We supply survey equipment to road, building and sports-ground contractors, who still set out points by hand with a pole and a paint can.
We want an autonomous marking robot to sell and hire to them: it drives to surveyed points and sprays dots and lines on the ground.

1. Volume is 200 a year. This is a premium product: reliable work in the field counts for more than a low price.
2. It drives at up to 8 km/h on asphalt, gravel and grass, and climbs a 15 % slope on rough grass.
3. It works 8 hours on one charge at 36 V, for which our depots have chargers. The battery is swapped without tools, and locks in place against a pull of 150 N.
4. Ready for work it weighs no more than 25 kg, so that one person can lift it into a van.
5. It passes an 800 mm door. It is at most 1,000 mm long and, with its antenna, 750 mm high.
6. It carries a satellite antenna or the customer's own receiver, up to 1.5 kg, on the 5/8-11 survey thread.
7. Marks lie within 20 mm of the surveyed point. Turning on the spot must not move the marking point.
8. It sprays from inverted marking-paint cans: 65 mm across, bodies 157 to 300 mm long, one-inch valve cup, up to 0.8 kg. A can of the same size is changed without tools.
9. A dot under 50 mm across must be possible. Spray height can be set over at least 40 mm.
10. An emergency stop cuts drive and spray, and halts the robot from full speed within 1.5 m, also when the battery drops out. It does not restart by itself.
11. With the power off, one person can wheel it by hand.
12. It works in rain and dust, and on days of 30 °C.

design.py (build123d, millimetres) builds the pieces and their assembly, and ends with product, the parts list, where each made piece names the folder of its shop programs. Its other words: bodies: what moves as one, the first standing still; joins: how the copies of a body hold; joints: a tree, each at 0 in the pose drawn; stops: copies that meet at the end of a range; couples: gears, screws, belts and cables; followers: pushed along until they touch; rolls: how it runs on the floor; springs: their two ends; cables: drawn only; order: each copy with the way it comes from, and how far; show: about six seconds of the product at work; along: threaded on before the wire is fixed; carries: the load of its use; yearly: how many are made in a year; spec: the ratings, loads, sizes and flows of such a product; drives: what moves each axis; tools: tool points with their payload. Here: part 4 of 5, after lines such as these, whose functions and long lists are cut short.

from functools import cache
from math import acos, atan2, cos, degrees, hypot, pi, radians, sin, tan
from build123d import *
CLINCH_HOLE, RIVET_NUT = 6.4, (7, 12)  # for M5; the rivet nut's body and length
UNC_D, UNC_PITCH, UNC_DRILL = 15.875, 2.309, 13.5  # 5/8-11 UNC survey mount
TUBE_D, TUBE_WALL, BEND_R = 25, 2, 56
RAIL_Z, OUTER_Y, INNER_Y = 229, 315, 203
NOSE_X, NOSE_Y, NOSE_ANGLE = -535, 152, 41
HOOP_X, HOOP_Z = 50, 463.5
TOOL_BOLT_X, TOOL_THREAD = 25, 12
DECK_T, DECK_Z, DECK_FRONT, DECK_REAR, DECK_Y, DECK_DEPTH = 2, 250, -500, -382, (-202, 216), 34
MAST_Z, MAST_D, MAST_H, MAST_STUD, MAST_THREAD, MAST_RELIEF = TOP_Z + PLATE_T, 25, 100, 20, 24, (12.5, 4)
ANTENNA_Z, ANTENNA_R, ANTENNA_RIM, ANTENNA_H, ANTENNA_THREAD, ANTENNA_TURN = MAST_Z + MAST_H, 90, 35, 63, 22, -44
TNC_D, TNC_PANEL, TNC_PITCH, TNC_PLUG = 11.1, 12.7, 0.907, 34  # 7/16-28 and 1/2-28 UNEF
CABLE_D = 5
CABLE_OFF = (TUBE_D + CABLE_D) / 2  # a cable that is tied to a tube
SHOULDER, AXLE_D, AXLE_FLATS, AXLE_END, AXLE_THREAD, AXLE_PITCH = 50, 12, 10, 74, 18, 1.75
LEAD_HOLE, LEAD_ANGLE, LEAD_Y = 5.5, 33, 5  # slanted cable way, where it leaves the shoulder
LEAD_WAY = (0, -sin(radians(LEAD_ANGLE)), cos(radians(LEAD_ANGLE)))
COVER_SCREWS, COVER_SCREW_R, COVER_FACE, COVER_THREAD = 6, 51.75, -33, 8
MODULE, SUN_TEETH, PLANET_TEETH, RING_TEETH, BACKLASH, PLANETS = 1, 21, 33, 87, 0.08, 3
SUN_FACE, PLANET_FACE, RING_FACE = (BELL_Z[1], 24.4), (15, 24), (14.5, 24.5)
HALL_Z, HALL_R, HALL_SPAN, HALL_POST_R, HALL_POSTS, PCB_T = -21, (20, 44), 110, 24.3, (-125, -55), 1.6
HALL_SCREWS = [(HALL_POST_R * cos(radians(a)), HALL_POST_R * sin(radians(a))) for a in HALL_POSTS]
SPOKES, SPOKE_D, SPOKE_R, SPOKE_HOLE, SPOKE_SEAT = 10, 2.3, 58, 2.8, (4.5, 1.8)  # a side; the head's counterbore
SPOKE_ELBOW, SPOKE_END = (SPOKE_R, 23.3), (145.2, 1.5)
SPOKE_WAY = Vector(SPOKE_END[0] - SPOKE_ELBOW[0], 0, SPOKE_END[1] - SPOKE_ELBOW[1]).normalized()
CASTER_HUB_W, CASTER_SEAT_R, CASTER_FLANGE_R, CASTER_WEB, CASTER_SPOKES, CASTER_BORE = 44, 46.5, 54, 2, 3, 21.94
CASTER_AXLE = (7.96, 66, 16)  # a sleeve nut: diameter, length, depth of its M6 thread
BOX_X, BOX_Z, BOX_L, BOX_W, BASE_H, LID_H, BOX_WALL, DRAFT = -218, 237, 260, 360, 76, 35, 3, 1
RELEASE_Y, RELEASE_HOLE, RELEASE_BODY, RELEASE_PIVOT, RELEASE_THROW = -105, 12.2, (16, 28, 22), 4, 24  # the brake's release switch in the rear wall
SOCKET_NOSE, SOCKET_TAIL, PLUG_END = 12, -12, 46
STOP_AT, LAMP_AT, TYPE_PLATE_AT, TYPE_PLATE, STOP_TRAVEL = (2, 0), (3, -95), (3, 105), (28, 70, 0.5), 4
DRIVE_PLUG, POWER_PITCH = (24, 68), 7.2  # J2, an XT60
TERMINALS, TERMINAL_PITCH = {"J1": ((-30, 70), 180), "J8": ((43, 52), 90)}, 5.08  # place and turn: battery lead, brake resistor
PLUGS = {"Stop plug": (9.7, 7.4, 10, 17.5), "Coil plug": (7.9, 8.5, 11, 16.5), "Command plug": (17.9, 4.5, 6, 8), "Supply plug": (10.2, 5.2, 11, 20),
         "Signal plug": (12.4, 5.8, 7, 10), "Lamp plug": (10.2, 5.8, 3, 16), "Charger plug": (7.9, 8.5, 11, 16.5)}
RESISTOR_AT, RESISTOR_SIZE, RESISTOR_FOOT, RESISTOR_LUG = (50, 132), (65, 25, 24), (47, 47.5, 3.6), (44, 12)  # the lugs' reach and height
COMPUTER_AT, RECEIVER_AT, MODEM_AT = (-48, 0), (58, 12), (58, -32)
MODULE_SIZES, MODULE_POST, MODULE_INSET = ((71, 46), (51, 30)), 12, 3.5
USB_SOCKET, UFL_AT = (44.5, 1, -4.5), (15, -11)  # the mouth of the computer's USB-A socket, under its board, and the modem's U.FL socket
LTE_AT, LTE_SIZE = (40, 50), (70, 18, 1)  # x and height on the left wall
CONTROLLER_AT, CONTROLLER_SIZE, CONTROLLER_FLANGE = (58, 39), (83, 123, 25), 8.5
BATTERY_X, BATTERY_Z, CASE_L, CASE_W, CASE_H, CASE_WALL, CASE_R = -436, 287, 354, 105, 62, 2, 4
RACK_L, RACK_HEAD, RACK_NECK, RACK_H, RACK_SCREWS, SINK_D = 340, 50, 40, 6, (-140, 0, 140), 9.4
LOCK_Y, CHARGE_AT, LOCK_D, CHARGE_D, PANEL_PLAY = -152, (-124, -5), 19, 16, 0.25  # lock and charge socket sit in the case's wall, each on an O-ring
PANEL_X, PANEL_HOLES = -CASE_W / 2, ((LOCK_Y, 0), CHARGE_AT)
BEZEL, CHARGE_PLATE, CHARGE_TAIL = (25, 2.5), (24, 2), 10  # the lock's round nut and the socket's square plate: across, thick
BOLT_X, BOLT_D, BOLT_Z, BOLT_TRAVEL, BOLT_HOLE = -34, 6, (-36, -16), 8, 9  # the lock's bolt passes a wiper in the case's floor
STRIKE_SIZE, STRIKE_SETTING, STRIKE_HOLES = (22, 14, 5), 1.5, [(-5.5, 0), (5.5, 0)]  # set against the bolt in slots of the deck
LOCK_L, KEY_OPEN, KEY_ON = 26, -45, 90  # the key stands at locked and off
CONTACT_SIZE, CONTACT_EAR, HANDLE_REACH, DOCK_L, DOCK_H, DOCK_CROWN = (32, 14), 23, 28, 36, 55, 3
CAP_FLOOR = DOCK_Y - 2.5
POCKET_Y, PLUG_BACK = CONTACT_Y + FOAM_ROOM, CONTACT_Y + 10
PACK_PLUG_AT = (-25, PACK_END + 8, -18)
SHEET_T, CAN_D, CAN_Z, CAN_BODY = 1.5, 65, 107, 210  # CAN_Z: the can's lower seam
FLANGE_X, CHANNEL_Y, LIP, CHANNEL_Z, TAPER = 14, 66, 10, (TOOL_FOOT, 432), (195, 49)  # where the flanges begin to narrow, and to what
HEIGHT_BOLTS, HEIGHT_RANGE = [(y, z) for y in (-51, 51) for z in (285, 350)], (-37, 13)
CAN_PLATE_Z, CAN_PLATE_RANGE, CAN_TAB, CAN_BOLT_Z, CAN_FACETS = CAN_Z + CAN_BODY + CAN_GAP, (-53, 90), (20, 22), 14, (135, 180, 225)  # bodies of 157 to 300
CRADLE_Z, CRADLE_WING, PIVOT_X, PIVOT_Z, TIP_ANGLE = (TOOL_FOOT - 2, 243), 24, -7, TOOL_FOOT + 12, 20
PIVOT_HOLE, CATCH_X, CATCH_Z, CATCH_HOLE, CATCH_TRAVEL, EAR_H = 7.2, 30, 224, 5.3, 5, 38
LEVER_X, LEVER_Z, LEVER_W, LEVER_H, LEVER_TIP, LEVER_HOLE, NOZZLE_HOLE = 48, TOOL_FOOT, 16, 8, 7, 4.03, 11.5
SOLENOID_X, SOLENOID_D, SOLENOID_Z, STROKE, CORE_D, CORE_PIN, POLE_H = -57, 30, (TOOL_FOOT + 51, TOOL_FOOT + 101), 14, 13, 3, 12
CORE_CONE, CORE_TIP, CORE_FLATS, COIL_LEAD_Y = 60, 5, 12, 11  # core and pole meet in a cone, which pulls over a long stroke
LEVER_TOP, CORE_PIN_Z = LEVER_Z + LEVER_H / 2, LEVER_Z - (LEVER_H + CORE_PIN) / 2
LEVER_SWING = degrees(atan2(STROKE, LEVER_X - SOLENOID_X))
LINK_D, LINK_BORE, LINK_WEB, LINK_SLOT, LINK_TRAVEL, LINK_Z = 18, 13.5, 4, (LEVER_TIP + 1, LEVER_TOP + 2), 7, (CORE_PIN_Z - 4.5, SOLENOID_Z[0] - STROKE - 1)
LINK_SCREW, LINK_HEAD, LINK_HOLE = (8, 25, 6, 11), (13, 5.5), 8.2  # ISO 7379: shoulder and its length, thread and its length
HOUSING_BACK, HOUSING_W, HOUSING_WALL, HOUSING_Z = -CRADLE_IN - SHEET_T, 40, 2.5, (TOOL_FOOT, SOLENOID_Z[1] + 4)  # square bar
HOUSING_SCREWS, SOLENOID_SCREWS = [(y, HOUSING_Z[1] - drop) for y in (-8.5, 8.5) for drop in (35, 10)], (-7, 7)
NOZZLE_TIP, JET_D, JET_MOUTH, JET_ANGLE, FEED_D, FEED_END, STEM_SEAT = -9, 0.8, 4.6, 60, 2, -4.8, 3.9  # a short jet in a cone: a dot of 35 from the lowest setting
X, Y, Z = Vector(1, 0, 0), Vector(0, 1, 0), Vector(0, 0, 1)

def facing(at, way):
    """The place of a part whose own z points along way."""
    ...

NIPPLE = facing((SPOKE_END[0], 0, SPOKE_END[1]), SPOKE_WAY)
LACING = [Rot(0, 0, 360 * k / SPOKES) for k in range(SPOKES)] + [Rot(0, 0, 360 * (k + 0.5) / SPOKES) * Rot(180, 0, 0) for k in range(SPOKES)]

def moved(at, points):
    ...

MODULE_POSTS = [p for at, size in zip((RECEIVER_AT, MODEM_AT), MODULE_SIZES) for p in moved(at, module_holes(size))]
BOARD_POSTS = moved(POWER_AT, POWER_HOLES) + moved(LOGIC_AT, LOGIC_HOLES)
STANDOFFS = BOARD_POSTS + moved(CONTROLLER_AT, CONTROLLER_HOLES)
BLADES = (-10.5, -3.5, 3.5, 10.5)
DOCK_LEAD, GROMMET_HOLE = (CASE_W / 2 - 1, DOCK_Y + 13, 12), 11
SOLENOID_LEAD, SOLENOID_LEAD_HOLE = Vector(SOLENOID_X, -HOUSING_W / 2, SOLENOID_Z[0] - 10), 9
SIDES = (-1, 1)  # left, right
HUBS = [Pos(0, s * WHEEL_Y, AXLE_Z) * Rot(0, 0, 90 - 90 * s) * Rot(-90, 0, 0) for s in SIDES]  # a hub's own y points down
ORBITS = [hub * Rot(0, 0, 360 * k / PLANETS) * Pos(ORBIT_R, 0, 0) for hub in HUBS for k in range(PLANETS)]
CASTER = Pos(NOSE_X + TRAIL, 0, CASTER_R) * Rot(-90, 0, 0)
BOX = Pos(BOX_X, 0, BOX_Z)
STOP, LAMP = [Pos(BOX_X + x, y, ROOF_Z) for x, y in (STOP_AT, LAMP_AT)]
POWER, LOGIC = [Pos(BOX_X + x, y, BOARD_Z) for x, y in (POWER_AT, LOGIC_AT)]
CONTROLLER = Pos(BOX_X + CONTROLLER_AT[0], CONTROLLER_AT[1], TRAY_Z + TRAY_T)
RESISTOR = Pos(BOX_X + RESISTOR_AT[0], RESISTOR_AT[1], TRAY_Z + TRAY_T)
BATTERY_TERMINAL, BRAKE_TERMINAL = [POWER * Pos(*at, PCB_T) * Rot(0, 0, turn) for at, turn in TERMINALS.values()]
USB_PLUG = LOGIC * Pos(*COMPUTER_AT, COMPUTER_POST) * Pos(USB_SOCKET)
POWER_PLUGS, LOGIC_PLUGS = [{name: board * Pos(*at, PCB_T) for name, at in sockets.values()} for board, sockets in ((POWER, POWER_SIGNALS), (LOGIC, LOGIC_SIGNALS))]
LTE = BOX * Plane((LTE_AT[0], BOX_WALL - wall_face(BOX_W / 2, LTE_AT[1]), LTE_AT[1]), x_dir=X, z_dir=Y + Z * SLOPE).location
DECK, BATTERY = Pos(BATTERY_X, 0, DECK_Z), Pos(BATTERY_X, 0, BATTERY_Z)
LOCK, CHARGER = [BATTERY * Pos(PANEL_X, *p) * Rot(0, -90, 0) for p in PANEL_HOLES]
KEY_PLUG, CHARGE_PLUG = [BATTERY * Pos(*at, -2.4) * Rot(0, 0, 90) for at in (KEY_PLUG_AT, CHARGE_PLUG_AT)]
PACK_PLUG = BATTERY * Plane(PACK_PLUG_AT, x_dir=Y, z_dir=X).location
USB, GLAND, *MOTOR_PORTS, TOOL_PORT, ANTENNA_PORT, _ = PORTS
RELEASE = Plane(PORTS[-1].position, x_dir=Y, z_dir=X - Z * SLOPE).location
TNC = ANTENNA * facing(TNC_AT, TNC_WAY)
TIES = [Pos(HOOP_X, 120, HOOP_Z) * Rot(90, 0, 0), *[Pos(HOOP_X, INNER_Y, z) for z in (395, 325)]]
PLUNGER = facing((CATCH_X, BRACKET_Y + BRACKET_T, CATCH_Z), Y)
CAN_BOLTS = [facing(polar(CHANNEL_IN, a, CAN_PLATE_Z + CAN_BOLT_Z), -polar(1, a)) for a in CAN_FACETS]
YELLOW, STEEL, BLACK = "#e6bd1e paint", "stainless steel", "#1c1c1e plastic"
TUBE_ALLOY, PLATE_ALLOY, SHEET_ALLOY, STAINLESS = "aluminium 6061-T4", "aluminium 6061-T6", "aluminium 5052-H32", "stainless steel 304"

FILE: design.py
def made(material, finish, *names, **more):
    return {name: {"folder": name.lower().replace(" ", "_"), "material": material, "finish": finish, **more} for name in names}


def standard(size, *names, finish=STEEL):
    return {name: {"bought": size, "finish": finish} for name in names}


def bought(what, material, finish, grams, *threads, **more):
    return {"bought": what, "material": material, "finish": finish, "grams": grams, **({"threads": list(threads)} if threads else {}), **more}


def thread(male, d, pitch, start, end):
    """start and end: points, or heights on the piece's own axis."""
    start, end = [[0, 0, p] if isinstance(p, (int, float)) else list(p) for p in (start, end)]
    return {"male": male, "d": d, "pitch": pitch, "from": start, "to": end}


def copies(name, count, group=0):
    """The names of a run of copies; group 1 is the second run of that length."""
    return [f"{name}-{group * count + k + 1}" for k in range(count)]


def ones(*names, k=0):
    return [f"{name}-{k + 1}" for name in names]


def point(place, *local):
    return list((place * Pos(*local)).position)


def heading(place, *local):
    return list((place * Pos(*local)).position - place.position)


def put(names, way=None, travel=40, **more):
    return {"put": [names] if isinstance(names, str) else names, **({"from": list(way), "travel": travel} if way is not None else {}), **more}


def group(name, *steps):
    return {"group": name, "steps": list(steps)}


def bearing(name, k):
    return [f"{name} bearing inner-{k + 1}", f"{name} bearing outer-{k + 1}"]


ANTENNA_UNIT, STATOR_UNIT = "GNSS survey antenna 180 mm, 5/8-11 mount, TNC, 5 V", "frameless stator 80 x 16, 18 slots, 36 V 250 W, 1.8 N m at 3 A, 3.8 N m peak"
STOP_UNIT, LAMP_UNIT = "emergency stop switch 22 mm, twist release, 2 NC, 60 V 6 A, IP65 with gasket", "signal lamp 70 mm, RGB LED, 5 V 2 W, IP65 with gasket"
PACK_UNIT = "lithium-ion pack 10S6P of 18650 cells, 36 V 21 Ah, with 30 A protection board and thermistor"
LOCK_UNIT = "sealed battery key switch lock 19 mm with sliding bolt, three positions, 48 V 1 A, IP65 with the key in"
SOLENOID_UNIT = "tubular pull solenoid 30 x 50 with captive tapped core of 13, 60 degree cone and 90 C thermal cut-out, 5.1 ohm, 25 N at 7 mm with 3 A, holds 40 N with 1.15 A (7 W)"
CASTER_UNIT = "caster wheel 7 x 1 3/4 with split rim, ribbed tyre 47-93 and tube with bent valve, 2.5 bar"
LID_UNIT = "lid of a stock IP66 enclosure 360 x 260 x 111 with its foam gasket, drilled by its supplier"
RELEASE_UNIT = "sealed toggle switch 12 mm, on-off, 15 A at 28 V DC, IP67 with panel seal"
PLUNGER_UNIT, CAN_UNIT = "spring index plunger M10x1, pin 5, stroke 5", "aerosol can of marking paint 65 x 210"

pieces = {
    **made(TUBE_ALLOY, YELLOW, "Outer rail", "Hoop"),
    **made(PLATE_ALLOY, YELLOW, "Inner rail", "Cross tube", "Head tube", "Spine", "Axle tab", "Side tab", "Top plate"),
    **made(PLATE_ALLOY, YELLOW, "Bridge bar", threads=[thread(False, 5, 0.8, (x, 0, -TUBE_D / 2), (x, 0, TOOL_THREAD - TUBE_D / 2)) for x in (-TOOL_BOLT_X,
        TOOL_BOLT_X)]),
    **made(PLATE_ALLOY, YELLOW, "Bridge plate"),
    **made(SHEET_ALLOY, YELLOW, "Deck", "Wheel disc"),
    **made(PLATE_ALLOY, "#141414 paint", "Mast", "Hub shell", "Hub cover"),
    **made(PLATE_ALLOY, "black anodised aluminium", "Swivel cartridge"),
    **made(PLATE_ALLOY, "aluminium", "Rotor bell", "Trigger lever", "Spring link", "Swivel spacer", "Wheel spacer", "Wheel collar"),
    **made("alloy steel 42CrMo4", "zinc steel", "Axle"),
    **made("steel C45", "steel", "Sun gear", "Ring gear", "Planet carrier", "Planet pin", "Rotor spacer"),
    **made("acetal (POM)", "white plastic", "Planet gear", "Nozzle"),
    **made("acetal (POM)", BLACK, "Rack rail"),
    **made("FR4", "green", "Hall board", "Power board", "Logic board"),
    **made("aluminium A356", "#141414 paint", "Caster fork"),
    **made("PA12", BLACK, "Handle cap", "Contact cap", "Battery dock"),
    **made("PA12", "#4a4a4c plastic", "Can seat"),
    **made(PLATE_ALLOY, "aluminium", "Solenoid housing"),
    **made("stainless steel 303", STEEL, "Swivel cap"),
    **made("foam", "black rubber", "Dock gasket", "Socket gasket"),  # closed-cell EPDM, self-adhesive; gaskets are drawn unsqueezed
    **made(SHEET_ALLOY, "aluminium", "Board plate", "Type plate"),
    **made("aluminium 6063-T6", "#202022 paint", "Battery case"),
    **made(STAINLESS, STEEL, "Mount plate", "Tool carrier", "Tool channel", "Can plate", "Can cradle", "Plunger bracket", "Return spring", "Link spring"),
    **made(STAINLESS, STEEL, "Strike", threads=[thread(False, 4, 0.7, (*p, 0), (*p, STRIKE_SIZE[2])) for p in STRIKE_HOLES]),
    **made("phosphor bronze", "bronze", "Pivot bush"),

    **standard("ISO7089 M5", "Top washer", "Height washer", "Can plate washer"),
    **standard("ISO7089 M3", "Controller washer"), **standard("ISO7089 M4", "Strike washer"), **standard("ISO7089 M8", "Planet washer", "Caster washer"),
    **standard("ISO7089 M6", "Caster bolt washer"), **standard("ISO7089 M12", "Axle washer"),
    **standard("ISO7380 M3x6", "Disc screw", "Board screw", "Module screw", "Controller screw", "Housing screw"),
    **standard("ISO7380 M3x10", "Cover screw", "Solenoid screw"), **standard("ISO7380 M3x12", "Cap screw"),
    **standard("TAPPING 2.9x9.5", "Contact screw"), **standard("ISO7380 M4x8", "Strike screw"), **standard("ISO7380 M4x10", "Bracket screw"),
    **standard("ISO7380 M4x12", "Pivot screw"),
    **standard("ISO7380 M5x12", "Top screw"), **standard("ISO7380 M6x16", "Caster bolt"), **standard("ISO10642 M4x16", "Rack screw", "Dock screw"),
    **standard("ISO4762 M2.5x6", "Hall screw"), **standard("ISO4762 M4x12", "Lid screw"), **standard("ISO4762 M5x8", "Height bolt"),
    **standard("ISO4762 M5x10", "Can plate bolt"),
    **standard("ISO4762 M5x12", "Tool bolt"), **standard("ISO4762 M5x16", "Box bolt"),
    **standard("ISO10511 M4", "Deck nut", "Bracket nut"), **standard("ISO7040 M12", "Swivel nut"),
    **standard("DIN1587 M12", "Axle nut"), **standard("ISO4035 M10x1", "Plunger nut"), **standard("CLINCH M5", "Height nut"),
    **standard("STANDOFF M3x10", "Standoff"), **standard("STANDOFF M3x12", "Module post"), **standard("STANDOFF M2.5x22", "Computer post"),
    **standard("ISO7380 M2.5x6", "Computer screw"), **standard("STUD M4x10", "Resistor stud"), **standard("ISO4032 M4", "Resistor nut"),
    **standard("INSERT M4x8", "Lid insert", "Pivot insert", finish="brass"),
    **standard("DIN6799 3.2", "Lever clip"), **standard("GLAND M16", "Lead gland", finish="grey plastic"),
    **standard("ORING 94x1.5", "Cover O-ring", finish="black rubber"), **standard("ORING 7x1.5", "Floor O-ring", finish="black rubber"),
    **standard("ORING 20x1.5", "Lock O-ring", finish="black rubber"), **standard("ORING 17x1.5", "Socket O-ring", finish="black rubber"),
    **{f"{name} bearing {ring}": {"bought": f"BEARING {size}", "finish": "steel"} for ring in ("inner", "outer")
       for name, size in (("Rotor", 6802), ("Planet", 608), ("Shell", 6903), ("Cover", 6804), ("Swivel", 6001), ("Caster", 608))},

    "Mast bolt": bought("hexagon bolt 5/8-11 UNC x 1", STAINLESS, STEEL, 72, thread(True, UNC_D, UNC_PITCH, 0, -25.4)),
    "Antenna base": bought(ANTENNA_UNIT, "aluminium A380", "#e2dcc6 paint", 220),
    "Antenna mount": bought(ANTENNA_UNIT, "stainless steel 303", STEEL, 42, thread(False, UNC_D, UNC_PITCH, 0, ANTENNA_THREAD)),
    "Antenna bumper": bought(ANTENNA_UNIT, "TPE", BLACK, 45), "Antenna patch": bought(ANTENNA_UNIT, "FR4", "brass", 130),
    "Radome": bought(ANTENNA_UNIT, "ASA", "#e8e8e6 plastic", 60),
    "Antenna socket": bought(ANTENNA_UNIT, "brass C360", "nickel", 12, thread(True, TNC_D, TNC_PITCH, 13, 10 + SOCKET_NOSE)),
    "Antenna plug": bought("TNC crimp plug for RG-58", "brass C360", "nickel", 12, thread(False, TNC_D, TNC_PITCH, 4, SOCKET_NOSE)),
    "Bulkhead socket": bought("TNC bulkhead socket with O-ring and pigtail", "brass C360", "nickel", 14, thread(True, TNC_PANEL, TNC_PITCH, 0, -9),
        thread(True, TNC_D, TNC_PITCH, 3, SOCKET_NOSE)),
    "Bulkhead nut": bought("panel nut 1/2-28 UNEF", "brass C360", "nickel", 2, thread(False, TNC_PANEL, TNC_PITCH, 0, 3)),
    "Wheel socket": bought("keyed panel socket M16 with O-ring, 3 + 5 poles, 60 V 10 A", "PA6", BLACK, 10, thread(True, 16, 1.5, 0, -9),
                           thread(True, 16, 0.75, 3, SOCKET_NOSE)),
    "Wheel plug": bought("keyed screw-locking plug M16, 3 + 5 poles, 60 V 10 A, IP67", "PA6", BLACK, 14, thread(False, 16, 0.75, 4, SOCKET_NOSE)),
    "Tool socket": bought("keyed panel socket M12 with O-ring, 4 poles, 60 V 4 A", "PA6", BLACK, 6, thread(True, 12, 1.5, 0, -9),
                          thread(True, 12, 1, 3, SOCKET_NOSE)),
    "Tool plug": bought("keyed screw-locking plug M12, 4 poles, 60 V 4 A, IP67", "PA6", BLACK, 9, thread(False, 12, 1, 4, SOCKET_NOSE)),
    "Cable tie": bought("cable tie 3 x 140", "PA6", BLACK, 0.5, flexible=True),
    "Can plate nut": bought("serrated flange nut DIN 6923 M5", STAINLESS, STEEL, 1.8, thread(False, 5, 0.8, 0, 5)),
    "Core pin": bought("spring pin ISO 8752 3 x 18", "stainless spring steel 301", STEEL, 0.6),
    "Link screw": bought("socket shoulder screw ISO 7379 8 x 25, M6", "stainless steel 303", STEEL, 17, thread(True, LINK_SCREW[2], 1, 0, LINK_SCREW[3])),
    "Pack pad": bought("self-adhesive foam pad 8 x 36 x 3", "foam", "black rubber", 0.2),
    "Rivet nut": bought("flush rivet nut M5 x 12", STAINLESS, STEEL, 1.8, thread(False, 5, 0.8, 0, RIVET_NUT[1])),
    "Dock grommet": bought("strain-relief grommet 7 x 11 for a 3 mm wall", "rubber EPDM", "black rubber", 1),
    "Housing grommet": bought("strain-relief grommet 5 x 9 for a 2.5 mm wall", "rubber EPDM", "black rubber", 0.6),
    "Bolt wiper": bought("grommet 6 x 9 for a 2 mm wall", "rubber NBR", "black rubber", 0.3),
    "Wave washer": bought("wave washer 17.3 x 21 x 0.5, free height 1.5, 100 N at a height of 1", "spring steel", "blackened steel", 0.4, flexible=True),
    "Lever pin": bought("grooved clevis pin 4 x 30", "stainless steel 303", STEEL, 3.5),
    "Circlip": bought("circlip DIN 471 17 x 1", "spring steel", "blackened steel", 1, flexible=True),
    "Stator key": bought("parallel key DIN 6885 A 5 x 5 x 10", "steel C45", "steel", 2),
    "Stator": bought(STATOR_UNIT, "electrical steel M400-50A", "dark grey steel", 330,
                     *[thread(False, 2.5, 0.45, (*p, HALL_Z), (*p, HALL_Z + 5.5)) for p in HALL_SCREWS]),
    "Windings": bought(STATOR_UNIT, "copper", "copper", 150),
    "Magnet ring": bought("frameless outer rotor 92 x 28, 20 NdFeB magnets, for the 36 V 250 W motor", "mild steel S235", "nickel", 270),
    "Shell seal": bought("shaft seal 17 x 28 x 5", "rubber NBR", "black rubber", 4), "Cover seal": bought("shaft seal 20 x 30 x 5", "rubber NBR", "black rubber", 4),
    "Rim": bought("bicycle rim ISO 305 x 25, 20 holes", "aluminium 6061-T6", "aluminium", 380),
    "Spoke": bought("spoke 13G x 90", STAINLESS, STEEL, 3.3,
                    thread(True, SPOKE_D, 0.454, (SPOKE_END[0], 0, SPOKE_END[1]), Vector(SPOKE_END[0], 0, SPOKE_END[1]) - SPOKE_WAY * 10), flexible=True),
    "Nipple": bought("spoke nipple 13G", "brass C360", "nickel", 1.5, thread(False, SPOKE_D, 0.454, 2.2, -10)),
    "Rim tape": bought("rim tape 16 inch x 18", "rubber NR", "black rubber", 15),
    "Inner tube": bought("inner tube 16 x 1.95 with car valve", "rubber NR", "black rubber", 120),
    "Tyre": bought("knobbly tyre 16 x 1.95 (50-305), 2.4 bar", "rubber NR", "#2c2b29 rubber", 520),
    "Torque washer": bought("anti-rotation washer for M12 hub motor axles", "mild steel S235", "zinc steel", 7),
    "Swivel bolt": bought("button head socket screw ISO 7380 M12 x 65", STAINLESS, STEEL, 68, thread(True, 12, 1.75, 0, -65)),
    "Caster hub": bought(CASTER_UNIT, "PA6-GF30", BLACK, 47), "Caster rim half": bought(CASTER_UNIT, "PA6-GF30", BLACK, 47),
    "Caster tyre": bought(CASTER_UNIT, "rubber NR", "#2c2b29 rubber", 230), "Caster tube": bought(CASTER_UNIT, "rubber NR", "black rubber", 60),
    "Rim screw": bought(CASTER_UNIT, "mild steel S235", "blackened steel", 1.2, thread(True, 4, 0.7, 0, -8)),
    "Rim nut": bought(CASTER_UNIT, "mild steel S235", "blackened steel", 0.8, thread(False, 4, 0.7, 0, 3.2)),
    "Caster nut": bought("caster axle 8 x 66, a sleeve nut M6 with button head", "stainless steel 303", STEEL, 25,
                         thread(False, 6, 1, -CASTER_AXLE[1], CASTER_AXLE[2] - CASTER_AXLE[1])),
    "Box base": bought("base of a stock IP66 enclosure 360 x 260 x 111, drilled by its supplier", "PC", "#e6bd1e plastic", 705),
    "Box lid": bought(LID_UNIT, "PC", "#e6bd1e plastic", 485), "Lid gasket": bought(LID_UNIT, "foam", "black rubber", 2),
    "Stop switch": bought(STOP_UNIT, "PA6", "#f5e000 plastic", 35, thread(True, 22, 1, 0, -16)), "Stop button": bought(STOP_UNIT, "PA6", "#d8281c plastic", 10),
    "Lamp base": bought(LAMP_UNIT, "PC", "#5a5a5e plastic", 40, thread(True, 22, 1, 0, -16)), "Lamp tower": bought(LAMP_UNIT, "FR4", "white plastic", 15),
    "Lamp dome": bought(LAMP_UNIT, "PC", "clear", 35),
    "USB port": bought("sealed panel USB-A socket 22 mm with lead", "PA6", BLACK, 14, thread(True, 22, 1, 0, -16), thread(True, 22, 1, 3, 11)),
    "USB plug": bought("right-angled USB-A plug, on the panel socket's lead", "PVC", BLACK, 5),
    "Port cap": bought("screw cap M22 x 1 with tether", "PA6", BLACK, 6, thread(False, 22, 1, 3, 12)),
    "Panel nut": bought("panel nut M22 x 1", "PA6", BLACK, 2, thread(False, 22, 1, 0, 5)),
    "Gland nut": bought("gland lock nut M16 x 1.5", "PA6", "grey plastic", 1.5, thread(False, 16, 1.5, 0, 5)),
    "Tool socket nut": bought("gland lock nut M12 x 1.5", "PA6", BLACK, 1, thread(False, 12, 1.5, 0, 5)),
    "Power plug": bought("XT60 board socket with plug, 30 A", "PA6", "#f0b400 plastic", 7),
    "Pack plug": bought("XT60 socket with plug, 30 A", "PA6", "#f0b400 plastic", 7),
    "Terminal": bought("two-pole board screw terminal, pitch 5.08, 24 A, for ferrules to 2.5 mm2", "PA6", "#3c9a5f plastic", 4),
    "Brake resistor": bought("aluminium-clad resistor 2.7 ohm 100 W with self-resetting 90 C thermostat in series, 15 A", "aluminium 6063-T6", "aluminium", 115),
    "Release switch": bought(RELEASE_UNIT, "PA6", BLACK, 22, thread(True, 12, 0.75, -BOX_WALL, 2 * RELEASE_PIVOT)), "Release lever": bought(RELEASE_UNIT, "brass C360", "nickel", 4),
    "Release nut": bought("panel nut M12 x 0.75", "brass C360", "nickel", 1.7, thread(False, 12, 0.75, 0, 2.5)),
    "Signal plug": bought("JST XH 4-pole board socket with plug, 3 A", "PA6", "white plastic", 1),
    "Stop plug": bought("Molex Micro-Fit 2 x 2 board socket with latching plug, 5 A", "PA6", BLACK, 1.5),
    **{name: bought("JST VH 2-pole board socket with latching plug, 10 A", "PA6", "white plastic", 1.2) for name in ("Coil plug", "Charger plug")},
    "Command plug": bought("JST PH 8-pole board socket with plug, 2 A", "PA6", "white plastic", 0.8),
    "Supply plug": bought("XT30 board socket with plug, 15 A", "PA6", "#f0b400 plastic", 2),
    "Lamp plug": bought("Molex KK 254 4-pole board socket with plug, 4 A", "PA6", "white plastic", 1),
    "Computer": bought("single-board computer Raspberry Pi 4, 85 x 56 with Bluetooth, on a raised socket, 5 V 6 W", "FR4", "#1f6b3a plastic", 52),
    "GNSS receiver": bought("RTK GNSS receiver board 71 x 46, 5 V 1.5 W", "FR4", "#1d4f8c plastic", 28),
    "Modem": bought("cellular modem board 51 x 30 with SIM holder and U.FL socket, 5 V 2 W", "FR4", "#1d4f8c plastic", 14),
    "Modem antenna": bought("self-adhesive LTE antenna 70 x 18 with U.FL lead, 700 to 2700 MHz", "FR4", BLACK, 3),
    "Motor controller": bought("two-channel brushless motor controller with Hall inputs and settable current limits, 60 V 2 x 20 A", "aluminium 6063-T6",
                               "#303236 paint", 260),
    "Dock plug": bought("four-blade battery plug, 30 A", "PA6", "brass", 12),
    "Battery socket": bought("four-blade battery socket with spring clamps, 30 A", "PA6", BLACK, 14),
    "Cell pack": bought(PACK_UNIT, "mild steel S235", "#3f9a62 plastic", 3070), "Protection board": bought(PACK_UNIT, "FR4", "#1d4f8c plastic", 60),
    "Lock barrel": bought(LOCK_UNIT, "zinc", "chrome", 55, thread(True, LOCK_D, 1, -CASE_WALL, BEZEL[1])), "Lock cylinder": bought(LOCK_UNIT, "zinc", "chrome", 15),
    "Lock bolt": bought(LOCK_UNIT, "stainless steel 420", STEEL, 4.5),
    "Lock nut": bought("round bezel nut M19 x 1", "brass C360", "nickel", 4, thread(False, LOCK_D, 1, 0, BEZEL[1])),
    "Charge socket": bought("potted four-pin charging socket 16 mm with square plate, 42 V 4 A, IP67 when open", "PA6", BLACK, 6, thread(True, CHARGE_D, 1, 0, -CHARGE_TAIL)),
    "Socket nut": bought("panel nut M16 x 1", "brass C360", "nickel", 3, thread(False, CHARGE_D, 1, 0, 3)),
    "Lock cap": bought("dust cap 12.5 mm with pull tab, strap and ring, blue", "rubber EPDM", "#2a6ea0 rubber", 0.8),
    "Charge cap": bought("dust cap 12.5 mm with pull tab, strap and ring, yellow", "rubber EPDM", "#d9b530 rubber", 0.8),
    "Plunger body": bought(PLUNGER_UNIT, "stainless steel 303", STEEL, 18, thread(True, 10, 1, 0, -7.5)),
    "Plunger knob": bought(PLUNGER_UNIT, "stainless steel 303", BLACK, 10),
    "Solenoid coil": bought(SOLENOID_UNIT, "mild steel S235", "zinc steel", 195,
                            *[thread(False, 3, 0.5, (0, y, SOLENOID_Z[1]), (0, y, SOLENOID_Z[1] - 7)) for y in SOLENOID_SCREWS]),
    "Solenoid core": bought(SOLENOID_UNIT, "mild steel S235", "nickel", 34, thread(False, LINK_SCREW[2], 1, LINK_Z[1], LINK_Z[1] + LINK_SCREW[3] + 2)),
    "Spray can": bought(CAN_UNIT, "steel DC01", "#d8d8d4 paint", 560, prop=True), "Valve stem": bought(CAN_UNIT, "acetal (POM)", "white plastic", 0.3),
}
pieces["Mast"]["threads"] = [thread(False, UNC_D, UNC_PITCH, 0, MAST_THREAD), thread(True, UNC_D, UNC_PITCH, MAST_H + 4, MAST_H + MAST_STUD)]

POWER_CONNECTORS = ones("Power plug", *POWER_PLUGS) + copies("Terminal", len(TERMINALS))
LOGIC_CONNECTORS, PACK_CONNECTORS = ones("Supply plug", "Command plug", k=1) + ones("Signal plug", "Lamp plug"), ["Signal plug-2", "Charger plug-1"]
CASTER_WHEEL = ones("Caster hub", "Caster rim half", "Caster tyre", "Caster tube") + copies("Rim screw", CASTER_SPOKES) + copies("Rim nut", CASTER_SPOKES)

bodies = {
    "frame": ["Deck-1"],
    "caster fork": ones("Caster fork", "Swivel bolt", "Swivel nut", "Swivel spacer", "Caster bolt", "Caster bolt washer", "Caster nut", "Caster washer", "Wheel spacer")
                   + [c for n in ("Swivel cap", "Swivel bearing inner", "Caster bearing inner", "Wheel collar") for c in copies(n, 2)],
    "caster wheel": CASTER_WHEEL + copies("Caster bearing outer", 2),
    "tool": ones("Tool channel", "Plunger bracket", "Plunger body", "Plunger nut") + copies("Bracket screw", 2) + copies("Bracket nut", 2),
    "can plate": ["Can plate-1"] + copies("Can plate washer", 3) + copies("Can plate bolt", 3) + copies("Can plate nut", 3),
    "plunger": ["Plunger knob-1"],
    "cradle": ones("Can cradle", "Can seat", "Lever pin", "Lever clip", "Solenoid housing", "Housing grommet", "Solenoid coil",
                   "Return spring") + [c for n in ("Pivot insert", "Pivot bush", "Pivot screw", "Solenoid screw") for c in copies(n, 2)]
              + copies("Housing screw", 4),
    "core": ones("Solenoid core", "Link screw", "Link spring"), "link": ones("Spring link", "Core pin"),
    "lever": ["Trigger lever-1"], "can": ["Spray can-1"], "valve": ones("Valve stem", "Nozzle"),
    "battery": ones("Battery case", "Cell pack", "Protection board", "Handle cap", "Contact cap", "Battery socket", "Lock barrel", "Lock nut", "Charge socket",
                    "Socket nut", "Lock O-ring", "Socket O-ring", "Lock cap", "Charge cap", "Bolt wiper", "Socket gasket", "Pack plug")
               + copies("Cap screw", 8) + copies("Contact screw", 2, 1) + copies("Pack pad", 2) + PACK_CONNECTORS,
    "key": ["Lock cylinder-1"], "bolt": ["Lock bolt-1"], "stop button": ["Stop button-1"], "release": ["Release lever-1"], "port cap": ["Port cap-1"],
}
joints = [
    {"name": "caster swivel", "type": "hinge", "on": "frame", "moves": "caster fork", "at": [NOSE_X, 0, RAIL_Z], "axis": Z},
    {"name": "caster wheel", "type": "hinge", "on": "caster fork", "moves": "caster wheel", "at": CASTER.position, "axis": -Y},
    {"name": "tool height", "type": "slide", "on": "frame", "moves": "tool", "at": [FLANGE_X, *HEIGHT_BOLTS[0]], "axis": Z, "range": HEIGHT_RANGE,
     "holds_by": ["Height washer-1", "Tool channel-1"]},
    {"name": "plunger", "type": "slide", "on": "tool", "moves": "plunger", "at": PLUNGER.position, "axis": Y, "range": [0, CATCH_TRAVEL],
     "holds_by": ["Plunger body-1", "Plunger knob-1"]},
    {"name": "cradle", "type": "hinge", "on": "tool", "moves": "cradle", "at": [PIVOT_X, 0, PIVOT_Z], "axis": Y, "range": [0, TIP_ANGLE],
     "after": {"plunger": CATCH_TRAVEL}, "holds_by": ["Plunger knob-1", "Can cradle-1"]},
    {"name": "can plate", "type": "slide", "on": "tool", "moves": "can plate", "at": CAN_BOLTS[1].position, "axis": Z, "range": CAN_PLATE_RANGE,
     "after": {"plunger": CATCH_TRAVEL, "cradle": TIP_ANGLE}, "holds_by": ["Can plate nut-2", "Tool channel-1"]},
    {"name": "can", "type": "slide", "on": "cradle", "moves": "can", "at": [0, 0, CAN_Z], "axis": Z, "range": [0, CRADLE_Z[1] - LEVER_TOP - NOZZLE_TIP],
     "comes_out": True, "after": {"plunger": CATCH_TRAVEL, "cradle": TIP_ANGLE}, "holds_by": "hand"},
    {"name": "spray", "type": "slide", "on": "cradle", "moves": "core", "at": [SOLENOID_X, 0, SOLENOID_Z[0]], "axis": Z, "range": [0, STROKE]},
    {"name": "link", "type": "slide", "on": "core", "moves": "link", "at": [SOLENOID_X, 0, LINK_Z[1]], "axis": -Z, "range": [0, LINK_TRAVEL],
     "after": {"spray": STROKE}, "holds_by": "load"},
    {"name": "lever", "type": "hinge", "on": "cradle", "moves": "lever", "at": [LEVER_X, 0, LEVER_Z], "axis": Y, "range": [-0.2, round(LEVER_SWING + 0.2, 1)]},
    # The nozzle can rise 6.5: 3 lift the can against its plate, 1.5 to 2.5 open the valve, and the link gives for the rest; here the stem takes it all
    {"name": "valve", "type": "slide", "on": "can", "moves": "valve", "at": [0, 0, LEVER_TOP + 12], "axis": Z, "range": [0, 6.7]},
    {"name": "battery", "type": "slide", "on": "frame", "moves": "battery", "at": [BATTERY_X, 0, DECK_Z + RACK_H], "axis": -Y, "range": [0, (RACK_L + CASE_L) / 2],
     "comes_out": True, "after": {"key": KEY_OPEN, "bolt": BOLT_TRAVEL}, "holds_by": ["Lock bolt-1", "Strike-1"]},
    {"name": "key", "type": "hinge", "on": "battery", "moves": "key", "at": LOCK.position, "axis": X, "range": [KEY_OPEN, KEY_ON],
     "holds_by": ["Lock barrel-1", "Lock cylinder-1"]},
    {"name": "bolt", "type": "slide", "on": "battery", "moves": "bolt", "at": point(BATTERY, BOLT_X, LOCK_Y, BOLT_Z[1]), "axis": Z, "range": [0, BOLT_TRAVEL],
     "after": {"key": KEY_OPEN}, "holds_by": ["Lock barrel-1", "Lock bolt-1"]},
    {"name": "stop", "type": "slide", "on": "frame", "moves": "stop button", "at": point(STOP, 0, 0, 15), "axis": -Z, "range": [0, STOP_TRAVEL],
     "holds_by": ["Stop switch-1", "Stop button-1"]},

    {"name": "brake release", "type": "hinge", "on": "frame", "moves": "release", "at": point(RELEASE, 0, 0, RELEASE_PIVOT), "axis": Y, "range": [0, RELEASE_THROW],
     "holds_by": ["Release switch-1", "Release lever-1"]},
    {"name": "port cap", "type": "screw", "on": "frame", "moves": "port cap", "at": point(USB, 0, 0, 7), "axis": heading(USB, 0, 0, 1), "pitch": 1,
     "range": [0, 9 * 360], "comes_out": True},
]
# With its regulated 3 A, hot or cold, the core pulls 8 N at rest, where lifting the can asks 6; 17 N or more where the valve cracks, and the stiffest asks 16;
# 25 N or more where the link begins to give, at 20; and seated it holds 40 N against the link's 29 at most.
drives = [{"joint": "spray", "by": ones("Solenoid coil", "Solenoid core"), "rated": 20, "peak": 40, "speed": 150}]
couples = []

# Axle nuts and every screw in a metal thread that is not set in use take thread locker, the rotor bearings' outer rings retaining compound; neither is listed
# The battery's caps and each carrier's bore are bedded in silicone, and the cable's way through each axle is potted; none is listed
joins = [
    # TIG fillet welds, and a butt weld where inner and outer rail meet behind the hoop
    *[[f"Outer rail-{k}", other, "weld"] for k in (1, 2) for other in ("Head tube-1", f"Inner rail-{k}", f"Axle tab-{2 * k - 1}", f"Side tab-{k}", "Deck-1")],
    *[[f"Inner rail-{k}", other, "weld"] for k in (1, 2) for other in (*copies("Hoop", 2), *copies("Cross tube", 2), f"Axle tab-{2 * k}", "Deck-1")],
    *[[hoop, other, "weld"] for hoop in copies("Hoop", 2) for other in (*copies("Bridge bar", 2), "Bridge plate-1")],
    ["Spine-1", "Head tube-1", "weld"], ["Spine-1", "Deck-1", "weld"], ["Tool carrier-1", "Mount plate-1", "weld"],
    ["Swivel cartridge-1", "Head tube-1", "glue"],  # epoxy, which fills what welding has drawn out of round
    *[[ring, "Swivel cartridge-1", "press"] for ring in copies("Swivel bearing outer", 2)],
    *[[ring, half, "press"] for ring, half in zip(copies("Caster bearing outer", 2), ones("Caster hub", "Caster rim half"))],
    # Knurled inserts, melted in
    *[[insert, "Box base-1", "press"] for insert in copies("Lid insert", 4)],
    *[[insert, "Can seat-1", "press"] for insert in copies("Pivot insert", 2)],
    # Self-clinching posts, studs and nuts: broaching ones in the board, hardened ones in the stainless sheet
    *[[post, "Board plate-1", "press"] for post in copies("Standoff", len(STANDOFFS)) + copies("Resistor stud", 4)],
    *[[post, "Logic board-1", "press"] for post in copies("Computer post", 4) + copies("Module post", len(MODULE_POSTS))],
    *[[clinch, "Tool carrier-1", "press"] for clinch in copies("Height nut", 4)],
    *[[socket, "Power board-1", "solder"] for socket in POWER_CONNECTORS], *[[socket, "Logic board-1", "solder"] for socket in LOGIC_CONNECTORS],
    *[[socket, "Protection board-1", "solder"] for socket in PACK_CONNECTORS], ["Pack plug-1", "Cell pack-1", "solder"],
    ["USB plug-1", "Computer-1", "press"],  # pushed in by hand and gripped by the socket's springs
    *[[f"Rivet nut-{k + 1}", f"Cross tube-{k // 2 + 1}", "crimp"] for k in range(4)],  # upset behind the wall; the bulge is left out
    # Self-adhesive
    ["Type plate-1", "Box lid-1", "glue"], ["Modem antenna-1", "Box base-1", "glue"], *[[pad, "Cell pack-1", "glue"] for pad in copies("Pack pad", 2)],
    ["Dock gasket-1", "Battery dock-1", "glue"], ["Socket gasket-1", "Contact cap-1", "glue"],
    *[[tie, "Hoop-2", "tie"] for tie in copies("Cable tie", len(TIES))],
    ["Protection board-1", "Cell pack-1", "solder"], ["Core pin-1", "Spring link-1", "press"],
    ["Nozzle-1", "Valve stem-1", "press"],  # pushed on and pulled off by hand with each can; the lever keeps it on
]


# O-rings, rim tapes, tubes and tyres are stretched on

def drive_wheel(k, name):
    """Bodies, joints, gearing and joins of one wheel; gives the steps that build it."""
    hub, out = HUBS[k], Y * SIDES[k]
    one, several = lambda piece: f"{piece}-{k + 1}", lambda piece, count: copies(piece, count, k)
    wheel, rotor, planets = f"{name} wheel", f"{name} rotor", [f"{name} planet {j + 1}" for j in range(PLANETS)]
    gears, pins, washers = [several(piece, PLANETS) for piece in ("Planet gear", "Planet pin", "Planet washer")]
    spokes, nipples = several("Spoke", 2 * SPOKES), several("Nipple", 2 * SPOKES)
    bodies[wheel] = [*ones("Hub shell", "Hub cover", "Cover O-ring", "Ring gear", "Shell bearing outer", "Cover bearing outer", "Shell seal", "Cover seal", "Rim",
                           "Rim tape", "Inner tube", "Tyre", "Wheel disc", k=k),
                     *several("Cover screw", COVER_SCREWS), *spokes, *nipples, *several("Disc screw", SPOKES)]
    bodies[rotor] = ones("Rotor bell", "Magnet ring", "Sun gear", k=k) + several("Rotor bearing outer", 2)
    joints.extend({"name": body, "type": "hinge", "on": "frame", "moves": body, "at": hub.position, "axis": -Y} for body in (wheel, rotor))
    # The peak is for braking and turning. Driving forward, the controller limits each motor to 3.3 A, which is 8 N m: the nose would lift at 11
    drives.append({"joint": wheel, "by": ones("Stator", "Magnet ring", k=k), "rated": 7, "peak": 15, "speed": 660})
    for j, body in enumerate(planets):
        inner, outer = bearing("Planet", k * PLANETS + j)
        bodies[body] = [gears[j], outer]
        joints.append({"name": body, "type": "hinge", "on": "frame", "moves": body, "at": point(ORBITS[k * PLANETS + j], 0, 0, sum(PLANET_FACE) / 2), "axis": -Y})
        couples.append({"follows": body, "drive": wheel, "ratio": RING_TEETH / PLANET_TEETH, "between": [gears[j], one("Ring gear")]})
        joins.extend([[outer, gears[j], "press"], [inner, pins[j], "press"], [pins[j], one("Planet carrier"), "press"]])
    couples.append({"follows": rotor, "drive": planets[0], "ratio": -PLANET_TEETH / SUN_TEETH, "between": [one("Sun gear"), gears[0]]})
    joins.extend([one(a), one(b), how] for a, b, how in (
        ("Magnet ring", "Rotor bell", "press"), ("Sun gear", "Rotor bell", "press"), ("Ring gear", "Hub shell", "press"),
        ("Shell bearing outer", "Hub shell", "press"), ("Shell seal", "Hub shell", "press"),
        ("Cover bearing outer", "Hub cover", "press"), ("Cover seal", "Hub cover", "press")))
    joins.append([one("Tyre"), one("Rim"), "snap"])  # levered over the flange and held by its air
    joins.extend([ring, one("Rotor bell"), "press"] for ring in several("Rotor bearing outer", 2))
    return [
        *[group(body, put(gears[j]), put(bearing("Planet", k * PLANETS + j), out), put(pins[j], -out), put(washers[j], out)) for j, body in enumerate(planets)],
        group(f"{name} carrier", put(one("Planet carrier")), *[put("@" + body, -out) for body in planets]),
        group(rotor, put(one("Rotor bell")), put(one("Magnet ring"), -out), put(bearing("Rotor", 2 * k + 1), -out), put(bearing("Rotor", 2 * k), -out),
              put(one("Rotor spacer"), out), put(one("Sun gear"), out)),
        group(f"{name} shell", put(one("Hub shell")), put(bearing("Shell", k), -out, 80), put(one("Ring gear"), -out, 70), put(one("Shell seal"), out)),
        group(f"{name} cover", put(one("Hub cover")), put(bearing("Cover", k), out), put(one("Cover seal"), -out), put(one("Cover O-ring"), in_place="opened")),
        group(wheel, put(one("Axle")), put(one("Stator key"), -Z), put(ones("Stator", "Windings", k=k), out, 110), put(one("Circlip"), in_place="opened"),
              put(one("Hall board"), -out, 60), put(several("Hall screw", 2), -out, 60),
              put("@" + rotor, out, 110),  # a jack holds it back against the magnets' pull; no bearing is pushed on through its balls
              put(f"@{name} carrier", out, 70), put(one("Wave washer"), out, 50),
              put(f"@{name} shell", out, 120),  # it slips on by hand, and is turned until the teeth find each other
              put(f"@{name} cover", -out, 60),  # by hand, over the cable in its groove; the cable's plug is wired on afterwards
              put(several("Cover screw", COVER_SCREWS), -out),
              put(one("Rim"), out, 100), put(spokes, in_place="threaded"),
              *[put(nipple, heading(hub * place * NIPPLE, 0, 0, 1)) for nipple, place in zip(nipples, LACING)],
              put(one("Rim tape"), in_place="opened"), put(one("Inner tube"), in_place="opened"), put(one("Tyre"), in_place="opened"),
              put(one("Wheel disc"), out, 70), put(several("Disc screw", SPOKES), out), put(one("Axle washer"), out)),
        put("@" + wheel, -Z, 300),
        *[put(f"{piece}-{2 * k + j + 1}", out * way) for piece in ("Torque washer", "Axle nut") for j, way in enumerate((1, -1))],
    ]


order = [
    put("Head tube-1"), put("Outer rail-1", -Y), put("Outer rail-2", Y), put("Spine-1", X), put("Inner rail-1", Y), put("Inner rail-2", -Y),
    put("Cross tube-1", X, 600), put("Cross tube-2", X, 400), put("Deck-1", Z, 60), put(copies("Axle tab", 4), -Z), put(copies("Side tab", 2), -Z),
    put("Hoop-1", Z), put(copies("Bridge bar", 2), X), put("Hoop-2", X, 60), put("Bridge plate-1", Z),

    group("swivel", put("Swivel cartridge-1"), put(bearing("Swivel", 0), -Z), put("Swivel spacer-1", Z), put(bearing("Swivel", 1), Z)),
    put("@swivel", -Z), put("Swivel cap-1", -Z), put("Caster fork-1", -Z),
    put("Swivel nut-1", -Z, 130), put("Swivel cap-2", Z), put("Swivel bolt-1", Z, 80),
    group("caster wheel", put(CASTER_WHEEL), put(bearing("Caster", 0), -Y), put("Wheel spacer-1", Y, 50), put(bearing("Caster", 1), Y)),
    put("@caster wheel", -Z, 120), put(copies("Wheel collar", 2), -Z, 100), put("Caster washer-1", -Y), put("Caster nut-1", -Y, 90),
    put("Caster bolt washer-1", Y), put("Caster bolt-1", Y),
    *drive_wheel(0, "left"), *drive_wheel(1, "right"),

    group("power board", put("Power board-1"), put(POWER_CONNECTORS, Z)),
    group("logic board", put("Logic board-1"), put(copies("Computer post", 4) + copies("Module post", len(MODULE_POSTS)), -Z), put(LOGIC_CONNECTORS, Z),
          put(ones("Computer", "GNSS receiver", "Modem"), Z), put(copies("Computer screw", 4) + copies("Module screw", len(MODULE_POSTS)), Z)),
    group("electronics", put("Board plate-1"), put(copies("Standoff", len(STANDOFFS)) + copies("Resistor stud", 4), -Z),
          put("Brake resistor-1", Z), put(copies("Resistor nut", 4), Z), put("Motor controller-1", Z), put(copies("Controller washer", 4), Z),
          put(copies("Controller screw", 4), Z), put("@power board", Z), put("@logic board", Z), put(copies("Board screw", len(BOARD_POSTS)), Z)),
    group("box", put("Box base-1"), put(copies("Lid insert", 4), Z), put("Modem antenna-1", Y), put("@electronics", Z, 100),
          put("USB port-1", heading(USB, 0, 0, 1)), put("Port cap-1", heading(USB, 0, 0, 1)), put("Panel nut-3", heading(USB, 0, 0, -1), 16),
          put("USB plug-1", X, 11),
          put("Lead gland-1", heading(GLAND, 0, 0, 1)), put("Gland nut-1", heading(GLAND, 0, 0, -1), 8),
          put(copies("Wheel socket", 2) + ones("Tool socket", "Bulkhead socket"), heading(TOOL_PORT, 0, 0, 1)),
          put(copies("Gland nut", 3)[1:] + ones("Tool socket nut", "Bulkhead nut"), heading(TOOL_PORT, 0, 0, -1), 10),
          put(ones("Release switch", "Release lever"), heading(RELEASE, 0, 0, -1), 30), put("Release nut-1", heading(RELEASE, 0, 0, 1), 30), put(copies("Floor O-ring", 4), -Z)),
    put(copies("Rivet nut", 4), Z), put("@box", Z, 100), put(copies("Box bolt", 4), Z, 110),
    group("lid", put(ones("Box lid", "Lid gasket")), put(ones("Stop switch", "Stop button"), Z, 60), put(ones("Lamp base", "Lamp tower", "Lamp dome"), Z),
          put(copies("Panel nut", 2), -Z, 50), put("Type plate-1", Z)),
    put("@lid", Z, 60), put(copies("Lid screw", 4), Z, 60),

    put("Rack rail-1", Z), put(copies("Rack screw", 3), Z),
    group("dock", put("Battery dock-1"), put("Dock plug-1", -Y), put(copies("Contact screw", 2), -Y), put("Dock gasket-1", -Y), put("Dock grommet-1", X)),
    put("@dock", Z, 60), put(copies("Dock screw", 2), Z), put(copies("Deck nut", 5), -Z),
    group("contact cap", put("Contact cap-1"), put("Socket gasket-1", -Y), put("Battery socket-1", -Y), put(copies("Contact screw", 2, 1), -Y)),
    group("case", put("Battery case-1"), put("Socket O-ring-1", -X), put("Charge socket-1", -X), put("Socket nut-1", X, 12)),
    group("pack", put(ones("Cell pack", "Protection board")), put(PACK_CONNECTORS, Z), put("Pack plug-1", Y), put(copies("Pack pad", 2), Y)),
    # The lock goes in by the case's open end with its bolt drawn back, and then out through its hole. Key and charger are plugged to the pack through the same end;
    # the contact cap is plugged on at the end of its looped leads
    group("battery", put(ones("Lock barrel", "Lock cylinder", "Lock bolt")), put("Lock O-ring-1", -X),
          put("@case", path=[[-8, 0, 0], [0, 50, 0]], aside={"Lock bolt-1": [0, 0, BOLT_TRAVEL]}), put("Lock nut-1", -X),
          put("@pack", Y, 350), put("Handle cap-1", -Y, 80), put(copies("Cap screw", 4), -Y),
          put("@contact cap", Y), put(copies("Cap screw", 4, 1), Y), put("Bolt wiper-1", -Z), put(ones("Lock cap", "Charge cap"), -X)),
    put("@battery", -Y, 400), put("Strike-1", -X), put(copies("Strike washer", 2), -Z), put(copies("Strike screw", 2), -Z),

    group("carrier", put("Mount plate-1"), put("Tool carrier-1", -Z), put(copies("Height nut", 4), -X)), put("@carrier", -Z, 260), put(copies("Tool bolt", 4), -Z),
    group("seat", put("Can seat-1"), put("Pivot insert-1", -Y), put("Pivot insert-2", Y), put("Return spring-1", -Z), put("Trigger lever-1", -Z),
          put("Lever pin-1", -Y), put("Lever clip-1", heading(facing((0, 0, 0), Y), -1, 0, 0), 10)),
    group("solenoid", put(ones("Solenoid coil", "Solenoid core")), put("Spring link-1", -Z), put("Link spring-1", -Z, 50), put("Link screw-1", -Z, 65), put("Core pin-1", Y)),
    group("housing", put("Solenoid housing-1"), put("@solenoid", -Z, 110), put(copies("Solenoid screw", 2), Z), put("Housing grommet-1", -Y)),
    group("can", put(ones("Spray can", "Valve stem")), put("Nozzle-1", -Z)),
    group("cradle", put("Can cradle-1"), put("@seat", -Z, 50), put("@housing", -X), put(copies("Housing screw", 4), X, 90), put("@can", Z, 190)),
    group("tool", put("Tool channel-1"), put("Can plate-1", X, 60),
          *[put(f"Can plate {piece}-{j + 1}", heading(bolt, 0, 0, way), 18) for piece, way in (("washer", 1), ("bolt", 1),
              ("nut", -1)) for j, bolt in enumerate(CAN_BOLTS)],
          put("Plunger bracket-1", X), put(copies("Bracket screw", 2), X), put(copies("Bracket nut", 2), -X), put("@cradle", X, 110),
          put("Pivot bush-1", -Y), put("Pivot bush-2", Y), put("Pivot screw-1", -Y), put("Pivot screw-2", Y), put("Plunger nut-1", X),
          put(ones("Plunger body", "Plunger knob"), Y)),
    put("@tool", X, 150), put(copies("Height washer", 4), X), put(copies("Height bolt", 4), X),

    group("mast", put("Top plate-1"), put("Mast bolt-1", -Z), put("Mast-1", Z)), put("@mast", Z), put(copies("Top washer", 4), Z), put(copies("Top screw", 4), Z),
    put(ones("Antenna base", "Antenna mount", "Antenna bumper", "Antenna patch", "Radome", "Antenna socket"), Z),
    put(copies("Wheel plug", 2) + ["Tool plug-1", "Antenna plug-2"], heading(TOOL_PORT, 0, 0, 1), 12), put("Antenna plug-1", heading(TNC, 0, 0, 1), 12),
    put(copies("Cable tie", len(TIES)), in_place="tied"),
]


def cable(d, colour, *corners, body="frame", last=None):
    """Straight runs between corners, bent at 3.4 diameters; last: the body that carries its far end."""
    corners = [Vector(p) for p in corners]
    ways = [(b - a).normalized() for a, b in zip(corners, corners[1:])]
    through = [[body, corners[0], ways[0]]]
    for p, a, b in zip(corners[1:], ways, ways[1:]):
        reach = 3.4 * d * tan(radians(a.get_angle(b)) / 2)
        through += [[body, p - a * reach, a], [body, p + b * reach, b]]
    through.append([body, corners[-1], ways[-1]])
    if last:
        through = through[:-5] + [[last, *stop[1:]] for stop in through[-3:]]
    return {"d": d, "finish": f"{colour} rubber", "through": through}


def arch(d, colour, a, b, z):
    """A lead that rises from one plug and drops into another."""
    return cable(d, colour, a, (*a[:2], z), (*b[:2], z), b)


def on(board, at, height, dx=0):
    return point(board, at[0] + dx, at[1], PCB_T + height)


def plugged(board, name, above=0):
    """Where a lead leaves its plug."""
    return point(board[name], 0, 0, PLUGS[name][-1] + above)


POLES = (("red", -POWER_PITCH / 2), ("black", POWER_PITCH / 2))


def motor_cables(k):
    hub, s = HUBS[k], SIDES[k]
    along = lambda t: point(hub, *(Vector(0, LEAD_Y, -SHOULDER) + Vector(LEAD_WAY) * t))
    port = MOTOR_PORTS[k]
    terminal = point(CONTROLLER, 15, s * (CONTROLLER_SIZE[1] / 2 - 7), 20)
    inside = [point(port, 0, 0, -32), *[point(BOX, 80, -95, 63)] * (s < 0), (*terminal[:2], BOX_Z + 63), terminal]
    loop = [(x, s * y, z) for x, y, z in ((0, INNER_Y - 1, 156), (38, INNER_Y - 19, 156), (38, INNER_Y - 21, 230))]  # down the tab's slot, then up past the rail
    return [cable(CABLE_D, "black", along(34), along(-8.2), *loop, point(port, 0, 0, 100), point(port, 0, 0, PLUG_END)),
            cable(CABLE_D, "black", point(port, 0, 0, SOCKET_TAIL), *inside),
            cable(1.5, "yellow", along(34), point(hub, 0, -22, -18), point(hub, 0, -27.5, -17.5)),
            cable(1.5, "white", along(34), point(hub, 0, -21, HALL_Z + 0.5))]


# Supply rails and what hangs on them
# 36 V, 20 A: cell pack, protection board (which the key turns on), pack plug, blade contacts, battery lead (2 x 2.5 mm2), power board J1, fuse F1.
#     The lead's bare end passes the gland and is screwed into J1, so box and dock part without a soldering iron.
# 36 V switched, 14 A peak: relays K2 and K1 in series, each rated to break 20 A at 200 V DC. The 25 ohm precharge bridges K1 only, and leaves the idling
#     controller 27 V or more. From J2 to the controller; from that, over a socket and plug, one cable to each hub (3 x 0.5 mm2 for phases of 3 A,
#     7 A peak; 5 V and the signals of 3 bipolar Hall latches).
# 36 V switched, 3 A peak: fuse F2, J4 and the tool cable, the spray solenoid, which U3 holds at 3 A for 0.1 s and then at 1.15 A, whatever the coil's temperature.
#     Its housing sheds 0.3 W/K, so an hour of lines or of two dots a second on a day of 30 C leaves the coil under 75 C.
# Braking: whenever it has no current, relay K3 lays the brake resistor (J8) across the controller, whose bridges rectify what the motors give:
#     9 A and 11 N m a wheel at 2.2 m/s, which stops the robot in about 1.1 m; on a slope of 6 % it creeps at 0.25 m/s.
#     To wheel the robot by hand, the release switch opens this loop. If that is forgotten, the board plate sheds 35 W, and the resistor's thermostat opens at 90 C.
# 24 V, 0.15 A: converter U1, stop button, holding relay K4, then the coils of K1 to K3 and U3's own supply. Besides the stop button, three things drop K4:
#     a supply outside 29 to 45 V (the battery has dropped out: the motors give 27 V at most), an open brake loop, and the computer's HOLD line going low.
# 5 V, 3 A: converter U2 before the relays, J6, logic board J1: computer, receiver, modem, inertial sensor, ADC, lamp (J4).
#     The receiver feeds the GNSS antenna and the computer's own socket the USB port; the modem's antenna sticks inside the plastic box.
# Stop button: its closed contact (power board J3) holds K4, so it cuts drives and spray and puts the brake on. K4 stays off when the button is released,
#     until the operator's reset comes over J5. The second contact reports over J5 and takes the controller's enable away.
# Over J5 too the ADC reads the battery and both sides of K1, so that a welded relay is found before each start.
# The computer commands the motor controller over logic board J3, and the solenoid over J2. There are no friction brakes or fans: the box's 21 W warm it by 14 K.
cables = [
    *motor_cables(0), *motor_cables(1),
    cable(7, "black", point(DECK, DOCK_LEAD[0] - 14, *DOCK_LEAD[1:]), point(DECK, DOCK_LEAD[0] + 17, *DOCK_LEAD[1:]), (-342, 225, 276),
          point(GLAND, 0, 0, 49), point(GLAND, 0, 0, -10)),
    *[cable(3, colour, point(BATTERY, x, PLUG_BACK - 3, -CONTACT_SIZE[1] / 2), point(DECK, x, PLUG_BACK - 3 + dy, DOCK_LEAD[2]),
            point(DECK, DOCK_LEAD[0] - 14, *DOCK_LEAD[1:])) for colour, x, dy in (("red", BLADES[0], 5), ("black", BLADES[3], 0))],
    # These lie in a loop of 170, so that the contact cap comes off far enough to unplug them
    *[cable(3, colour, point(PACK_PLUG, -dy, 0, 20), *[point(BATTERY, u, PACK_PLUG_AT[1] - dy, z) for u, z in ((33, PACK_PLUG_AT[2]), (33, 20), (-33, 20), (-33, -7))],
            point(BATTERY, x, CAP_FLOOR - 3, -4), body="battery") for (colour, dy), x in zip(POLES, (BLADES[0], BLADES[3]))],
    *[cable(2, colour, point(CHARGE_PLUG, dy, 0, PLUGS["Charger plug"][-1]), point(CHARGE_PLUG, dy, 0, 25 + dy / 2), *[point(BATTERY, x, CHARGE_AT[0] + dy, z) for x, z in
            ((-30 - dy, 22.6 + dy / 2), (-30 - dy, CHARGE_AT[1]), (PANEL_X + CHARGE_TAIL, CHARGE_AT[1]))], body="battery") for colour, dy in (("red", -2), ("black", 2))],
    *[cable(2, colour, point(KEY_PLUG, dy, 0, PLUGS["Signal plug"][-1]), point(KEY_PLUG, dy, 0, 24.4), *[point(BATTERY, PANEL_X + LOCK_L - 4, LOCK_Y + dy, z) for z in (22, 10.8)],
            body="battery") for colour, dy in (("red", -2), ("orange", 2))],
    *[cable(3, colour, point(GLAND, 0, 0, -10), point(GLAND, 0, 0, -19), point(BATTERY_TERMINAL, dx, -13, 5), point(BATTERY_TERMINAL, dx, -2.3, 5))
      for colour, dx in (("red", TERMINAL_PITCH / 2), ("black", -TERMINAL_PITCH / 2))],
    *[arch(3, colour, on(POWER, DRIVE_PLUG, 20, dx), point(CONTROLLER, -15 - dx, CONTROLLER_SIZE[1] / 2 - 7, 20), 290 - dx) for colour, dx in POLES],
    # The brake loop, in silicone wire: from J8 through the resistor, along the rear wall to the release switch, and back
    cable(2, "white", *[point(BRAKE_TERMINAL, TERMINAL_PITCH / 2, y, 5) for y in (-2.3, -20)], point(RESISTOR, 2 - RESISTOR_LUG[0], -2, RESISTOR_LUG[1])),
    cable(2, "white", *[point(RESISTOR, RESISTOR_LUG[0] + dx, 0, RESISTOR_LUG[1]) for dx in (0, 16)], point(BOX, 110, -84, 17),
          *[point(RELEASE, RELEASE_BODY[0] / 2 + dx, 9, -17) for dx in (13, 0)]),
    cable(2, "white", *[point(BRAKE_TERMINAL, -TERMINAL_PITCH / 2, y, 5) for y in (-2.3, -14)], *[point(BOX, x, y, 13) for x, y in ((14, 104), (106, 104), (106, -89))],
          *[point(RELEASE, RELEASE_BODY[0] / 2 + dx, 0, -21) for dx in (8, 0)]),
    # These two lie in loops, so that the lid lifts off far enough to unplug them
    cable(3, "grey", point(STOP, 0, 0, -42), point(STOP, 0, 0, -55), point(STOP, 10, 80, -40), point(STOP, -25, 80, -40),
          *[plugged(POWER_PLUGS, "Stop plug", above) for above in (33, 0)]),
    cable(3, "grey", point(LAMP, 0, 0, -16), point(LAMP, 0, 0, -32), point(LAMP, -95, 0, -32), point(LAMP, -95, 35, -32),
          *[plugged(LOGIC_PLUGS, "Lamp plug", above) for above in (44, 0)]),
    arch(3, "red", plugged(POWER_PLUGS, "Supply plug"), plugged(LOGIC_PLUGS, "Supply plug"), 284),
    arch(4, "grey", plugged(POWER_PLUGS, "Command plug"), plugged(LOGIC_PLUGS, "Command plug"), 278),
    arch(3, "grey", plugged(LOGIC_PLUGS, "Signal plug"), point(CONTROLLER, -12, 7 - CONTROLLER_SIZE[1] / 2, 20), 278),
    cable(3, "black", point(USB, 0, 0, -16), point(USB, 0, 0, -44), point(USB_PLUG, 9, -50, 0), point(USB_PLUG, 9, -16, 0)),
    cable(1.2, "black", point(LTE, 0, 0, LTE_SIZE[2]), point(LTE, 0, 0, 12), *[on(LOGIC, *moved(MODEM_AT, [UFL_AT]), MODULE_POST + z) for z in (14, 2.5)]),
    cable(3, "grey", *[plugged(POWER_PLUGS, "Coil plug", above) for above in (0, 22)], (-240, -28, 290), (-190, -32, 290), point(TOOL_PORT, 0, 0, -30),
          point(TOOL_PORT, 0, 0, SOCKET_TAIL)),
    cable(CABLE_D, "black", point(TOOL_PORT, 0, 0, PLUG_END), point(TOOL_PORT, 0, 0, 66), (-20, -100, 175), (-45, -110, SOLENOID_LEAD.Z - 5),
          SOLENOID_LEAD - Y * 35, SOLENOID_LEAD + Y * (HOUSING_WALL + 1.5), last="cradle"),
    *[cable(1.2, colour, SOLENOID_LEAD + (dx, HOUSING_WALL + 1.5, 0), *[(SOLENOID_X + dx, -COIL_LEAD_Y, z) for z in (SOLENOID_LEAD.Z, SOLENOID_Z[0])], body="cradle")
      for colour, dx in (("red", -0.8), ("black", 0.8))],
    cable(CABLE_D, "black", point(TNC, 0, 0, 10 + TNC_PLUG), point(TNC, 0, 0, 24 + TNC_PLUG),
          *[(HOOP_X + CABLE_OFF, y, z) for y, z in ((76, HOOP_Z), (INNER_Y - 33, HOOP_Z), (INNER_Y, HOOP_Z - 33), (INNER_Y, 295))],
          (64, 165, 288), point(ANTENNA_PORT, 0, 0, 70), point(ANTENNA_PORT, 0, 0, TNC_PLUG)),
    cable(3, "black", point(ANTENNA_PORT, 0, 0, SOCKET_TAIL), point(ANTENNA_PORT, 0, 0, -30), on(LOGIC, (RECEIVER_AT[0] + 27.5, RECEIVER_AT[1]), 40),
          on(LOGIC, (RECEIVER_AT[0] + 27.5, RECEIVER_AT[1]), 16.6)),
]
